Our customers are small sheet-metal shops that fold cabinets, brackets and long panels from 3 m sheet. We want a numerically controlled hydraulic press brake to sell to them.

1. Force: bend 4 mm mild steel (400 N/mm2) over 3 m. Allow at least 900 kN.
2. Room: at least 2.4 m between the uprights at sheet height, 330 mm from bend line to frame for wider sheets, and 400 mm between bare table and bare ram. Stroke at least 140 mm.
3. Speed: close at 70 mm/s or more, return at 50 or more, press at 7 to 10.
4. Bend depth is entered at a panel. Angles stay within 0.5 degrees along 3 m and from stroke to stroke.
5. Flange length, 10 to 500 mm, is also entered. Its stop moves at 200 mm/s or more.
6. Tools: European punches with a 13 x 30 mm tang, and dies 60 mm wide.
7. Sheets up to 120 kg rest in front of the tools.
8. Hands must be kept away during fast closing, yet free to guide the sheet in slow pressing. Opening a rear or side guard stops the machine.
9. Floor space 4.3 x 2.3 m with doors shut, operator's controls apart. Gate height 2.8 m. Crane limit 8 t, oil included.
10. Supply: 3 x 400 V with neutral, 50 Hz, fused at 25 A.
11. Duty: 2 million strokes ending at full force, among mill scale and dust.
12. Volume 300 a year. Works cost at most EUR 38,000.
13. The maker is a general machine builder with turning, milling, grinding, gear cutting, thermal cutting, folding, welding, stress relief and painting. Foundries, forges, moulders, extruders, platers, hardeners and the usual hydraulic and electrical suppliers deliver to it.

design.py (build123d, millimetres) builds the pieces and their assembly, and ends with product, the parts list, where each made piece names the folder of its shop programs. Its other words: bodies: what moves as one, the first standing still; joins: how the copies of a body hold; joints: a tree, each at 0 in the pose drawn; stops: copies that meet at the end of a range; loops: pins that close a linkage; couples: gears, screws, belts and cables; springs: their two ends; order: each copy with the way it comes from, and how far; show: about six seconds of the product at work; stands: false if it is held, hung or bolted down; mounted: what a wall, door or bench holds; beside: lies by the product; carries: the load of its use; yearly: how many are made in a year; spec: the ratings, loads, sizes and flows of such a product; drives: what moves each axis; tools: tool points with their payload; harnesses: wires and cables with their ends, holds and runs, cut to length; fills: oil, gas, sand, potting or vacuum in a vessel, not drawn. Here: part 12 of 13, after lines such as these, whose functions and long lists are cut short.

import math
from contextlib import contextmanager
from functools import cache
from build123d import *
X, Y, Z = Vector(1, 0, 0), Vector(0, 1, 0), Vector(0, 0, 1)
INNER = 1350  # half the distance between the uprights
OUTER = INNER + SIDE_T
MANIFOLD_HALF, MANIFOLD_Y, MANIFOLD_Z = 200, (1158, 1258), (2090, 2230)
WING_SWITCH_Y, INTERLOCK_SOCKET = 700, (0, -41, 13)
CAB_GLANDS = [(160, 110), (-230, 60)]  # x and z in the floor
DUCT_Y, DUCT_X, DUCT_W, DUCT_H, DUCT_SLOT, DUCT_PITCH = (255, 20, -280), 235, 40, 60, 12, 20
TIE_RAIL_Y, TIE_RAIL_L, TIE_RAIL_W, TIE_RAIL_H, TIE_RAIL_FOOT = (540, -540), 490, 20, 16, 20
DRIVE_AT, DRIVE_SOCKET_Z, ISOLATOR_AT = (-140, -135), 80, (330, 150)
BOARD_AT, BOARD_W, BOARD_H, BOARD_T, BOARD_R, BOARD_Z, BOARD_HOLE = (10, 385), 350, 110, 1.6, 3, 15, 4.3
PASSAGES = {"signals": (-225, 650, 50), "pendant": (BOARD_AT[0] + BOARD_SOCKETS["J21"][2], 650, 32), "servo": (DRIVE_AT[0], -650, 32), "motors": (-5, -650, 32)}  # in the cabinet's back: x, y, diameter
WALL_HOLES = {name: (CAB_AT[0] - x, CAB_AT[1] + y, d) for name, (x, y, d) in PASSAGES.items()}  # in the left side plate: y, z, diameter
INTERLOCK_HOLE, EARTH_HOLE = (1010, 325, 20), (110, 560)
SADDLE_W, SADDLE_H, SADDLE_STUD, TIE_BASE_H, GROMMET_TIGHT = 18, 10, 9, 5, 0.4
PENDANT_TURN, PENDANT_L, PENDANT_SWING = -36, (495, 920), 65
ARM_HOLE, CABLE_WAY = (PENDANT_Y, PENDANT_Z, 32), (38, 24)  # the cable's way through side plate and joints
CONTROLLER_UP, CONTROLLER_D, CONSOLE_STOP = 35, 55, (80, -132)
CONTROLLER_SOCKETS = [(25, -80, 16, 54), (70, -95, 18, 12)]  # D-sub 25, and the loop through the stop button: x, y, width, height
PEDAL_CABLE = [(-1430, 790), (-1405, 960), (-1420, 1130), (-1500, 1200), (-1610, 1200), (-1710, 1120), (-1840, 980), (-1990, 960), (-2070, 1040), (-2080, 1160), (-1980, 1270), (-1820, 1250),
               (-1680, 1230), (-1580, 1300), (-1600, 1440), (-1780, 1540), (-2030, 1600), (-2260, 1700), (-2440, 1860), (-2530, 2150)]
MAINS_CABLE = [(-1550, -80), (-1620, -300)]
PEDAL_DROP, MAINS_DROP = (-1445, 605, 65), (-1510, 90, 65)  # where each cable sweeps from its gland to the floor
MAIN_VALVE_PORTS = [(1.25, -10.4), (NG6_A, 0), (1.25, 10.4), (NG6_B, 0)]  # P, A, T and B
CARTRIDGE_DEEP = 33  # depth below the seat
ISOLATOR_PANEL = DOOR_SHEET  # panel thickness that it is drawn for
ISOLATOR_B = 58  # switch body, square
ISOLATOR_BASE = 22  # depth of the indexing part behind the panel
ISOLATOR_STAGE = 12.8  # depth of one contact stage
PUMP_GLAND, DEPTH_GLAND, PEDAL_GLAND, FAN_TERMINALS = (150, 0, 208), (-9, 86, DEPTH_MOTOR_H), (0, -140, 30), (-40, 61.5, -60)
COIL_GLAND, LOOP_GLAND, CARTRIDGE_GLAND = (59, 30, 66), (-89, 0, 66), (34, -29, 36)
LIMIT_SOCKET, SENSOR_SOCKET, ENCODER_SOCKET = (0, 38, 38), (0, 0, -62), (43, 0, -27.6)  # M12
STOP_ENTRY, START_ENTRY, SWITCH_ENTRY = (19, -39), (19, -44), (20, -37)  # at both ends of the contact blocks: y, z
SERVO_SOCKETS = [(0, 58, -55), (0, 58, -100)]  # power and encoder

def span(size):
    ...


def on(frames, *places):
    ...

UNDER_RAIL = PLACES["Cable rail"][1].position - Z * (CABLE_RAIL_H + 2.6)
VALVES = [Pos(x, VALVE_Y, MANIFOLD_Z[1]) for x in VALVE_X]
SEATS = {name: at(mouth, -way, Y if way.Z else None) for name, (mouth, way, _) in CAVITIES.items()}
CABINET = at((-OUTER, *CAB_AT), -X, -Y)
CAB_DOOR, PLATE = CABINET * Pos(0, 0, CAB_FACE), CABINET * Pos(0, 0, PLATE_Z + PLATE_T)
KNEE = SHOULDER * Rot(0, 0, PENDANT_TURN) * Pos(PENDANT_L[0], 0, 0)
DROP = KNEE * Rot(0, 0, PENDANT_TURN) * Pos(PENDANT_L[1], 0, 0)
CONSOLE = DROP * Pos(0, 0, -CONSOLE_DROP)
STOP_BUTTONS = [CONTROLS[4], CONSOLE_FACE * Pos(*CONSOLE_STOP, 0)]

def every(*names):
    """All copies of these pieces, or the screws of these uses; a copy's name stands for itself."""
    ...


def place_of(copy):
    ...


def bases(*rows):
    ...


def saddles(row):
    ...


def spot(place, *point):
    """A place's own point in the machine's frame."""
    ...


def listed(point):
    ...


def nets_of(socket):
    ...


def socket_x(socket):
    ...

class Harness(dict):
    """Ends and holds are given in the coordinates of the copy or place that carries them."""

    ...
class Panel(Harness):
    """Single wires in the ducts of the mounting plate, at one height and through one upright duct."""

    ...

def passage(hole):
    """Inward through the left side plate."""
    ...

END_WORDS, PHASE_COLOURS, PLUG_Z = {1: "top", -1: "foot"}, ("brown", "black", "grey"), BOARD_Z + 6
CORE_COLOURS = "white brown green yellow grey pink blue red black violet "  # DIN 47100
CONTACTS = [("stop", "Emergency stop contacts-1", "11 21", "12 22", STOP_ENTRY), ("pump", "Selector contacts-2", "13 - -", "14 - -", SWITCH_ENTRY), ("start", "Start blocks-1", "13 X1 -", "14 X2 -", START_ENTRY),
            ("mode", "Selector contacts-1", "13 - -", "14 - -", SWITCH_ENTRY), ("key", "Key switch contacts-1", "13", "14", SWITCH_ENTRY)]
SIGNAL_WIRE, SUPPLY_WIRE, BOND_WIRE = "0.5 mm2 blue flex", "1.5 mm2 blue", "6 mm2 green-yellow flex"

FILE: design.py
# The cabinet
with Panel("Panel power", every("Isolator screw")[0], 1, 42) as loom:
    for tag in ("Q1", "Q2", "K1", "K2", "B1"):
        loom.unit(tag, "1 3 5", "2 4 6")
    for tag in ("Q3", "Q4", "Q5"):
        loom.unit(tag, "1 3", "2 4")
    for tag, pins in (("X0", "L1 L2 L3 N PE"), ("X1", "U V W -"), ("X2", "U V W -"), ("XE", "1 2 3 4")):
        loom.unit(tag, pins, "")
    loom.unit("G1", "", "L N PE")
    loom.unit("T1", "L1 L2 L3 PE", "U V W -")
    for end in ("K2 foot", "T1 top"):  # linked on the bench
        loom["ends"][end]["after"] = every("Board screw")[-1]
    loom.reach(loom.drive_plug("drive", "pluggable 5.08 3", 1, 1), 1, 10)
    for s, y in ((1, 410), (-1, DUCT_Y[0] - 45)):
        poles = [(s * ISOLATOR_B / 2, v, -ISOLATOR_PANEL - ISOLATOR_BASE - stage * ISOLATOR_STAGE) for stage in (0.5, 1.5) for v in span(ISOLATOR_B / 2)]
        loom.end(f"Q0 {END_WORDS[s]}", "Isolator body-1", "ferrule", (Vector(poles[0]) + poles[-1]) / 2, X * s, dict(zip(("L1", "L2", "L3", "N"), poles)), row=Y)
        x, _, z = spot(PLATE.inverse(), loom.ahead(f"Q0 {END_WORDS[s]}"))
        loom.lead(0, f"Q0 {END_WORDS[s]}", (-200, DUCT_Y[0] + s * 45, loom.height), (-200, y, z), (x, y, z))
    x, y, z = spot(PLATE.inverse(), loom.ahead(loom.terminals("fan", "Filter fan-1", "L N PE", 6, FAN_TERMINALS, Y), 35))
    loom.lead(2, "fan", (-180, DUCT_Y[2] - 40, loom.height), (x, y, z))
    loom.run(loom.slot(2, DUCT_X), loom.ahead(loom.ring("cabinet", "Earth washer-1"), 70), "cabinet")
    for k, (phase, to) in enumerate(zip(("L1", "L2", "L3"), "UVW")):
        a, b = f"top.{2 * k + 1}", f"foot.{2 * k + 2}"
        loom.net(phase, "4 mm2 black", 18, f"X0 top.{phase}", f"Q0 top.{phase}")
        loom.net(f"1{phase}", "4 mm2 black", 18, f"Q0 foot.{phase}", f"Q1 {a}")
        loom.net(f"1{phase}", "2.5 mm2 black", 5, f"Q1 {a}", f"Q2 {a}", f"Q{k + 3} top.1")
        loom.net(f"2{phase}", "4 mm2 black", 15, f"Q1 {b}", f"K1 {a}")
        loom.net(f"3{phase}", "4 mm2 black", 15, f"K1 {b}", f"B1 {a}")
        loom.net(f"{to}1", "4 mm2 black", 15, f"B1 {b}", f"X1 top.{to}")
        loom.net(f"4{phase}", "1.5 mm2 black", 1.1, f"Q2 {b}", f"K2 {a}")
        loom.net(f"5{phase}", "1.5 mm2 black", 1.1, f"K2 {b}", f"T1 top.{phase}")
        loom.net(f"{to}2", "1.5 mm2 black", 1.1, f"T1 foot.{to}", f"X2 top.{to}")
    loom.net("N", "4 mm2 light blue", 5, "X0 top.N", "Q0 top.N")
    loom.net("1N", "2.5 mm2 light blue", 5, "Q0 foot.N", "Q3 top.3", "Q4 top.3", "Q5 top.3")
    loom.net("PE", "4 mm2 green-yellow", 0, "X0 top.PE", "cabinet.1")
    loom.net("PE", "1.5 mm2 green-yellow", 0, "XE top.4", "T1 top.PE")
    for k, (load, pins, amps) in enumerate((("drive", "123", 4), ("G1 foot", ("L", "N", "PE"), 1.2), ("fan", ("L", "N", "PE"), 0.1)), 1):
        loom.net(f"{k + 5}L", "1.5 mm2 black", amps, f"Q{k + 2} foot.2", f"{load}.{pins[0]}")
        loom.net(f"{k + 5}N", "1.5 mm2 light blue", amps, f"Q{k + 2} foot.4", f"{load}.{pins[1]}")
        loom.net("PE", "1.5 mm2 green-yellow", 0, f"XE top.{k}", f"{load}.{pins[2]}")

with Panel("Panel control", every("Board screw")[-1], 0, 14) as loom:
    for socket in ("J1", "J2", "J3", "J4", "J5"):
        loom.branch(loom.plug(socket), -1, socket_x(socket), BOARD_AT[1] - BOARD_H / 2 - 10, PLUG_Z)
    loom.unit("G1", "P M -", "")
    loom.unit("KS", "13 A1 S12 S22 S34 23 33", "14 A2 - - - 24 34")
    for tag in ("K1", "K2"):
        loom.unit(tag, "A1 -", "A2 -", tier=1)
    loom.unit("B1", "", "96 95", tier=1)
    loom.unit("T1", "FWD REV COM H L", "", tier=1)
    loom.reach(loom.drive_plug("drive", "pluggable 3.81 5", -1, 1), 1, 10)
    for name, *pins in (("+24V", "G1 top.P", "J1.1"), ("0V", "G1 top.M", "J1.2"), ("FUSED24", "J2.1", "KS top.13"), ("SAFE24", "J2.2", "KS foot.14")):
        loom.net(name, SUPPLY_WIRE, 6, *pins)
    for k, (name, to) in enumerate(zip(nets_of("J3"), "top.A1 foot.A2 top.S12 top.S22 top.S34 top.23 foot.24 top.33 foot.34".split()), 1):
        loom.net(name, SIGNAL_WIRE, 0.1, f"J3.{k}", f"KS {to}")
    for k in (1, 4, 5):
        loom.net(nets_of("J4")[k - 1], SIGNAL_WIRE, 0.05, f"J4.{k}", f"drive.{k}")
    loom.cable("2x0.25 twisted pair cable", 3, "J4", "drive", [("CANH", "2", "2", "white", 0.05), ("CANL", "3", "3", "blue", 0.05)])
    loom.cable("2x0.25 twisted pair cable", 3, "J5", "T1 top", [("CANH", "6", "H", "white", 0.05), ("CANL", "7", "L", "blue", 0.05)])
    # Both contactors come in with the pump selector; the pump's coil returns over its overload relay
    for name, *pins in (("PUMP", "J5.1", "K2 top.A1", "K1 top.A1"), ("B1", "K1 foot.A2", "B1 foot.95"), ("0V", "B1 foot.96", "K2 foot.A2", "J5.2"),
                        ("DEEPER", "J5.3", "T1 top.FWD"), ("SHALLOWER", "J5.4", "T1 top.REV"), ("0V", "J5.5", "T1 top.COM")):
        loom.net(name, "0.75 mm2 blue flex", 0.25, *pins)

with Harness("Mains cable", every("Isolator screw")[0]) as loom:
    supply = "L1 L2 L3 N PE"
    jacket, cores = loom.stripped("X0", supply, supply.split(), [f"4 mm2 {colour}" for colour in (*PHASE_COLOURS, "blue", "green-yellow")], 18, bare=75, slack=35)
    *course, tail = (Vector(x, y, 7) for x, y in MAINS_CABLE)
    loom["ends"]["mains"] = {"by": "open", "at": listed(tail), "out": listed((course[-1] - tail).normalized())}
    loom.hang(jacket, 67, loom.tie("Tie rail-2", (CAB_GLANDS[0][0], 0, TIE_RAIL_H + 7), Y), loom.gland("Cable gland-1"), 592, MAINS_DROP, *course, "mains")
    loom.cable("5x4 light grey rubber cable", 14, jacket, "mains", cores)

with Harness("Pedal cable", every("Isolator screw")[0]) as loom:
    loom.end("pedal", "Pedal stand-1", "lead", PEDAL_GLAND, -Y)
    in_duct = [spot(PLATE, -DUCT_X, y, z) for y, z in ((BOARD_AT[1], PLUG_Z), (DUCT_Y[0] + 25, 42), (DUCT_Y[2] - 40, 42))]
    relief = loom.tie("Tie rail-2", (CAB_GLANDS[1][0], 0, TIE_RAIL_H + 7), Y)
    loom.run(loom.plug("J7"), *in_duct, relief, **{"in": "Upright duct-1"})
    outlet, course = loom.gland("Cable gland-2"), Spline(*[(x, y, 7) for x, y in PEDAL_CABLE])
    loom.hang(relief, outlet)
    loom.run(outlet, PEDAL_DROP, *[course @ (k / 60) for k in range(61)], "pedal")  # laid out by hand on the floor
    loom.board_cable("J7", "12x1 grey rubber cable", 14, "pedal", "1 2 3 4 5 6 7 8 9 10 11 12", "black " * 12, 0.1, PRESS24=1.25, FAST24=1.25, FOOT24=1.25, SAFE24=2.5)

with Harness("Door loom", "@cabinet door") as loom:
    on_wall, on_door = loom.ties(bases("hinge"), 8)
    loom.run(loom.plug("J6"), spot(PLATE, 270, BOARD_AT[1], PLUG_Z), loom.ahead(on_wall, -85), on_wall, cover="spiral")
    loom.hang(on_wall, 390, spot(CABINET, 250, 90, 220), on_door, cover="spiral")
    parting = loom.fork("parting", place_of(bases("hinge")[1]), (35, 0, TIE_BASE_H + 4), X)
    loom.run(on_door, parting)
    for s, row in ((1, "over buttons"), (-1, "under buttons")):
        trunk = loom.ties(bases(row), 5)
        loom.run(parting, loom.ahead(trunk[0], -50), trunk[0])
        for tag, copy, above, below, (y, z) in CONTACTS:
            end = loom.terminals(f"{tag} {END_WORDS[s]}", copy, above if s > 0 else below, 10, (0, s * y, z), Y * s)
            trunk.append(loom.fork(f"to {end}", Pos(), loom.ahead(trunk[0], y=loom.ahead(end).Y), Y))
            loom.run(trunk[-1], loom.ahead(trunk[-1], x=loom.ahead(end).X), end)
        trunk.sort(key=lambda stop: loom.ahead(stop).Y)
        for a, b in zip(trunk, trunk[1:]):
            loom.run(a, b)
    for k, (name, pins) in enumerate(zip(nets_of("J6"), ("start top.13, mode top.13, key top.13", "key foot.14", "mode foot.14", "start foot.14", "pump top.13, start top.X1", "pump foot.14",
                                                        "start foot.X2", "stop top.11", "stop foot.12", "stop top.21", "stop foot.22")), 1):
        loom.net(name, SIGNAL_WIRE, 0.25, f"J6.{k}", *pins.split(", "))

with Harness("Door strap", "@cabinet door") as loom:
    loom.hang(loom.ring("shell", "Earth washer-2"), 290, spot(CABINET, 255, -220, 215), loom.ring("door", "Earth washer-3"))
    loom.net("PE", BOND_WIRE, 0, "shell.1", "door.1")

# The machine: power runs along the rear cable rail, signals along the front one
with Harness("Motor cables", every("Isolator screw")[0]) as loom:
    relief = loom.tie("Tie rail-2", (PASSAGES["motors"][0], 0, TIE_RAIL_H + 9), Y)
    loom.end("pump motor", "Pump motor housing-1", "screw", PUMP_GLAND, Z, pitch=3)
    loom.end("depth motor", "Depth motor housing-1", "screw", DEPTH_GLAND, X, pitch=2)
    for k, (motor, mm2, kind, d, amps) in enumerate((("pump motor", 4, "cable", 11.4, 15), ("depth motor", 1, "screened cable", 7.5, 1.1)), 1):
        jacket, cores = loom.stripped(f"X{k}", "U V W PE", [f"U{k}", f"V{k}", f"W{k}", "PE"], [f"{mm2} mm2 {colour}" for colour in (*PHASE_COLOURS, "green-yellow")], amps)
        loom.hang(jacket, 101, relief)
        loom.cable(f"4x{mm2} grey {kind}", d, jacket, motor, cores)
    loom.run(loom.rail_terminals("XE", -1, "1 - - -"), relief)
    climb, shared = loom.ties(saddles("motors"), 19), loom.rail_ties("Cable rail-1", -1200, -1000, 19)
    loom.hang(relief, 425, *passage(WALL_HOLES["motors"]), *climb, *shared)
    loom.run(climb[0], loom.ahead(loom.ring("frame", "Earth washer-4", Y), 70), "frame")
    loom.net("PE", BOND_WIRE, 0, "XE foot.1", "frame.1")
    [base] = loom.ties(bases("pump"), 12)
    loom.hang(shared[-1], *loom.rail_ties("Cable rail-1", -800, 800, 12), 195, loom.ahead(base, -100) - Y * 5, base, 275, "pump motor")
    [base], low = loom.ties(bases("depth"), 8), UNDER_RAIL.Z - 15
    loom.hang(shared[-1], 405, loom.ahead(base, -130, z=low), base, 335, loom.ahead(base, 130, z=low), "depth motor")

with Harness("Servo cables", "Cross duct cover-3") as loom:
    relief, way = loom.tie("Tie rail-2", (DRIVE_AT[0], 0, TIE_RAIL_H + 6.5), Y), loom.ties(saddles("servo"), 13)
    loom.hang(relief, 420, *passage(WALL_HOLES["servo"]), *way)
    for name, by, s, socket, lengths, kind, d, nets, colours, amps in (
            ("motor", "pluggable 5.08 4", 1, SERVO_SOCKETS[0], (345, 260), "4x1 orange screened cable", 7.5, "U3 V3 W3 PE", (*PHASE_COLOURS, "green-yellow"), 4),
            ("encoder", "D-sub 9", -1, SERVO_SOCKETS[1], (320, 285), "6x0.25 green screened cable", 6.5, "5V GND DATA+ DATA- CLOCK+ CLOCK-", ("red", "black", "white", "brown", "green", "yellow"), 0.1)):
        loom.drive_plug(f"drive {name}", by, s, -1)
        loom.end(name, "Servo housing-1", f"M17 {len(colours)}", socket, Y, exit=-X)
        loom.hang(f"drive {name}", lengths[0], relief)
        loom.hang(way[-1], lengths[1], name)
        loom.cable(kind, d, f"drive {name}", name, [(net, str(k), str(k), colour, amps * (net != "PE")) for k, (net, colour) in enumerate(zip(nets.split(), colours), 1)])

with Harness("Blocking valve lead", "Main valve solenoids-1") as loom:
    loom.run(loom.end("pressing plug", "Main valve solenoids-1", "screw", LOOP_GLAND, -X, pitch=2.5), 160, loom.end("blocking coil", "Seat valve-2", "screw", CARTRIDGE_GLAND, -Y, pitch=2.5), dressed=False)
    loom.cable("2x0.75 cable", 5.6, "pressing plug", "blocking coil", [("Y1", "1", "1", "brown", 1.25), ("0V", "2", "2", "blue", 1.25)])

with Harness("Machine signals", every("Isolator screw")[0]) as loom:
    for socket, name, copy, point, out in (("J8", "pressing coil", "Main valve solenoids-1", (-COIL_GLAND[0], *COIL_GLAND[1:]), Y), ("J9", "return coil", "Main valve solenoids-1", COIL_GLAND, Y),
                                           ("J10", "pilot coil", "Pilot valve solenoids-1", COIL_GLAND, Y), ("J11", "seat coil", "Seat valve-1", CARTRIDGE_GLAND, -Y)):
        loom.board_cable(socket, "2x0.75 cable", 5.6, loom.end(name, copy, "screw", point, out, pitch=2.5), "1 2", "brown blue", 2.5 if socket == "J8" else 1.25)
    loom.board_cable("J22", "2x0.5 cable", 4.8, loom.end("force coil", "Force valve-1", "screw", CARTRIDGE_GLAND, -Y, pitch=2.5), "1 2", "brown blue", 0.7)
    loom.board_cable("J12", "4x0.5 cable", 5.6, loom.end("depth limits", "Depth limit housing-1", "M12 4", LIMIT_SOCKET, Y, exit=-Z), "1 2 3 4", "brown white blue black", 0.25)
    for k, name in enumerate(("changeover", "ram top", "gauge rear", "gauge front"), 1):
        loom.board_cable(f"J{12 + k}", "3x0.34 cable", 4.7, loom.end(name, f"Proximity switch-{k}", "M12 4", SENSOR_SOCKET, -Z, keyed="marker sleeves"), "1 3 4", "brown blue black", 0.03)
    for k, name in enumerate(("rear door", "left door", "right door"), 1):
        loom.board_cable(f"J{16 + k}", "6x0.25 cable", 5.6, loom.end(name, f"Interlock-{k}", "M8 8", INTERLOCK_SOCKET, -Y), "1 3 2 4 6 7", "white green brown yellow pink blue", 0.03)
    loom.board_cable("J20", "4x0.34 violet screened cable", 6, loom.end("depth encoder", "Encoder housing-1", "M12 5", ENCODER_SOCKET, X, exit=Y), "2 3 4 5", "red black white blue", 0.1)  # CiA 303-1

    # They gather on the upper tie rail, three or four to a tie
    gathered = []
    for sockets, d in (((18, 19, 20, 22), 16), (range(15, 18), 19), (range(12, 15), 21), (range(8, 12), 24)):
        gathered.append(loom.tie("Tie rail-1", (socket_x(f"J{sockets[0]}") - 42, 0, TIE_RAIL_H + d / 2)))
        for k in sockets:
            loom.run(loom.plug(f"J{k}"), spot(PLATE, socket_x(f"J{k}"), TIE_RAIL_Y[0], TIE_RAIL_H + d / 2), gathered[-1])
    parting = loom.fork("parting", Pos(), (15 - INNER, *WALL_HOLES["signals"][:2]), X)
    entry, turn = spot(PLATE, *PASSAGES["signals"][:2], 40), loom.ahead(parting, 55)
    loom.run(*gathered, spot(PLATE, PASSAGES["signals"][0] - 15, TIE_RAIL_Y[0], 30), entry, parting)

    # Along the tank to the valves
    climb, shared = loom.ties(saddles("upper"), 20), loom.rail_ties("Cable rail-2", -1200, 0, 20)
    onward, low = loom.rail_ties("Cable rail-2", 200, 1200, 18), UNDER_RAIL.Z - 25
    loom.run(parting, turn, *climb, loom.ahead(shared[0], x=20 - INNER), *shared, *onward)
    for tie, row, d, coils in ((shared[-2], "pilot valve", 6, ["pilot coil"]), (shared[-1], "main valve", 12, ["pressing coil", "return coil"])):
        on_tank, on_block = loom.ties(bases(row), d)
        if row == "pilot valve":  # its lead is tied before the ram comes in
            loom["holds"][on_block]["after"] = bases(row)[1]
        loom.run(tie, loom.ahead(tie, 70, z=low), loom.ahead(on_tank, z=low) + Y * 25, on_tank, loom.ahead(on_tank, 50), loom.ahead(on_block, z=MANIFOLD_Z[0] - 10, x=loom.ahead(on_tank).X), on_block)
        for coil in coils:
            loom.run(on_block, loom.ahead(coil, 38), coil)
    loom.run(on_tank, loom.ahead("seat coil", 38) - Z * 60, loom.ahead("seat coil", 38), "seat coil")
    loom.run(on_tank, loom.ahead(on_tank, 50), loom.ahead("force coil", 38, z=MANIFOLD_Z[0] - 20), loom.ahead("force coil", 38), "force coil")

    # On the right side plate: up to the depth stop, and down to the ram's switches
    corner, head, right = loom.ahead(onward[-1], x=INNER - 17), loom.ties(saddles("head") + bases("head"), 10), loom.ties(saddles("right")[:2], 11)
    loom.run(onward[-1], corner, loom.ahead(head[0], z=corner.Z), *head)
    loom.run(head[2], loom.ahead(head[2], 140), "depth limits")
    loom.run(head[2], loom.ahead(head[2], 140), loom.ahead("depth encoder", 32, y=loom.ahead(head[2]).Y), "depth encoder")
    loom.run(onward[-1], corner, loom.ahead(right[0], -75), *right)
    for name in ("changeover", "ram top"):
        loom.run(right[1], loom.ahead(right[1], z=loom.ahead(name).Z), name)

    # On the left side plate: down to the rear door and the gauge's switches
    left, transom = loom.ties(saddles("lower")[:-1], 12) + loom.ties(saddles("lower")[-1:], 5), loom.ties(bases("rear door"), 6)
    loom.run(parting, turn, *left[:4], loom.ahead(left[4], y=loom.ahead(left[3]).Y), *left[4:])
    for tie, name in ((left[4], "gauge rear"), (left[7], "gauge front")):
        loom.run(tie, loom.ahead(name, 90), name)
    loom.run(left[1], loom.ahead(left[1], 100) + X * 45, loom.ahead(transom[0], -50), *transom, loom.ahead(transom[-1], 80), loom.ahead("rear door", 80) - X * 70, loom.ahead("rear door", 80), "rear door")

    # Through the side plates and along the guards' sills to the side doors
    for s, name, way in ((-1, "left door", [left[6]]), (1, "right door", [right[1], *loom.ties(saddles("right")[2:], 6)])):
        sill = loom.ties(bases(name), 6)
        loom.run(*way, *[(s * x, *INTERLOCK_HOLE[:2]) for x in (INNER - 40, OUTER + 40)], sill[0], loom.ahead(sill[0], x=loom.ahead(sill[1]).X), *sill[1:],
                 loom.ahead(name, 115, x=loom.ahead(sill[1]).X), loom.ahead(name, 65), name)

# The pendant: one torsion cable through both hinges and the swivel
with Harness("Pendant cable", "@console") as loom:
    relief, climb, [base] = loom.tie("Tie rail-1", (socket_x("J21"), 0, TIE_RAIL_H + 5.5), Y), loom.ties(saddles("pendant"), 11), loom.ties(bases("console"), 11)
    loom.end("controller", "Controller-1", "D-sub 25", (*CONTROLLER_SOCKETS[0][:2], -CONTROLLER_D), -Z, exit=-X, row=Y)
    in_arm = [spot(pivot, -k * length / 6, 0, 0) for pivot, length in zip((KNEE, DROP), PENDANT_L) for k in range(6, 0, -1)] + [spot(DROP, -60, 0, 0), spot(DROP, 0, 0, -60), spot(CONSOLE, 0, 0, 70), CONSOLE.position]
    loom.hang(loom.plug("J21"), 60, relief, 415, *passage(WALL_HOLES["pendant"]), *climb, 2350, *passage(ARM_HOLE)[::-1], *in_arm, base, 156, "controller")
    loom.board_cable("J21", "25x0.25 screened robot cable", 10.8, "controller", " ".join(map(str, range(1, 26))), CORE_COLOURS * 3, 0.05, CTL24=1.4, FORCE=0.7, **{"0V": 0.3})

with Harness("Console stop", "Emergency stop contacts-2") as loom:
    loom.end("controller", "Controller-1", "pluggable 3.81 4", (*CONTROLLER_SOCKETS[1][:2], -CONTROLLER_D), -Z, row=X)
    parting = loom.fork("parting", STOP_BUTTONS[1], (0, 45, -CONTROLLER_D - 22), Y)
    loom.run("controller", loom.ahead("controller", 22), parting)
    for s, pins in ((1, "11 21"), (-1, "12 22")):
        end = loom.terminals(f"stop {END_WORDS[s]}", "Emergency stop contacts-2", pins, 10, (0, s * STOP_ENTRY[0], STOP_ENTRY[1]), Y * s)
        loom.run(parting, spot(STOP_BUTTONS[1], 0, s * 33, -CONTROLLER_D - 22), loom.ahead(end, 14), end)
    for k, (name, pin) in enumerate((("A5", "top.11"), ("A6", "foot.12"), ("B5", "top.21"), ("B6", "foot.22")), 1):
        loom.net(name, SIGNAL_WIRE, 0.05, f"controller.{k}", f"stop {pin}")


# ---------------------------------------------------------------- The product

def oil(bar, bore, start, end):
    return {"of": "mineral oil", "bar": bar, "bore": bore, "in": list(start.position), "out": list(end.position)}


MAIN_P, MAIN_A, MAIN_T, MAIN_B = on(VALVES[:1], *[Pos(x, y, -3) for x, y in MAIN_VALVE_PORTS])
UPPER_FEED = SEATS["blocking"] * Pos(0, 0, -CARTRIDGE_DEEP - 5)
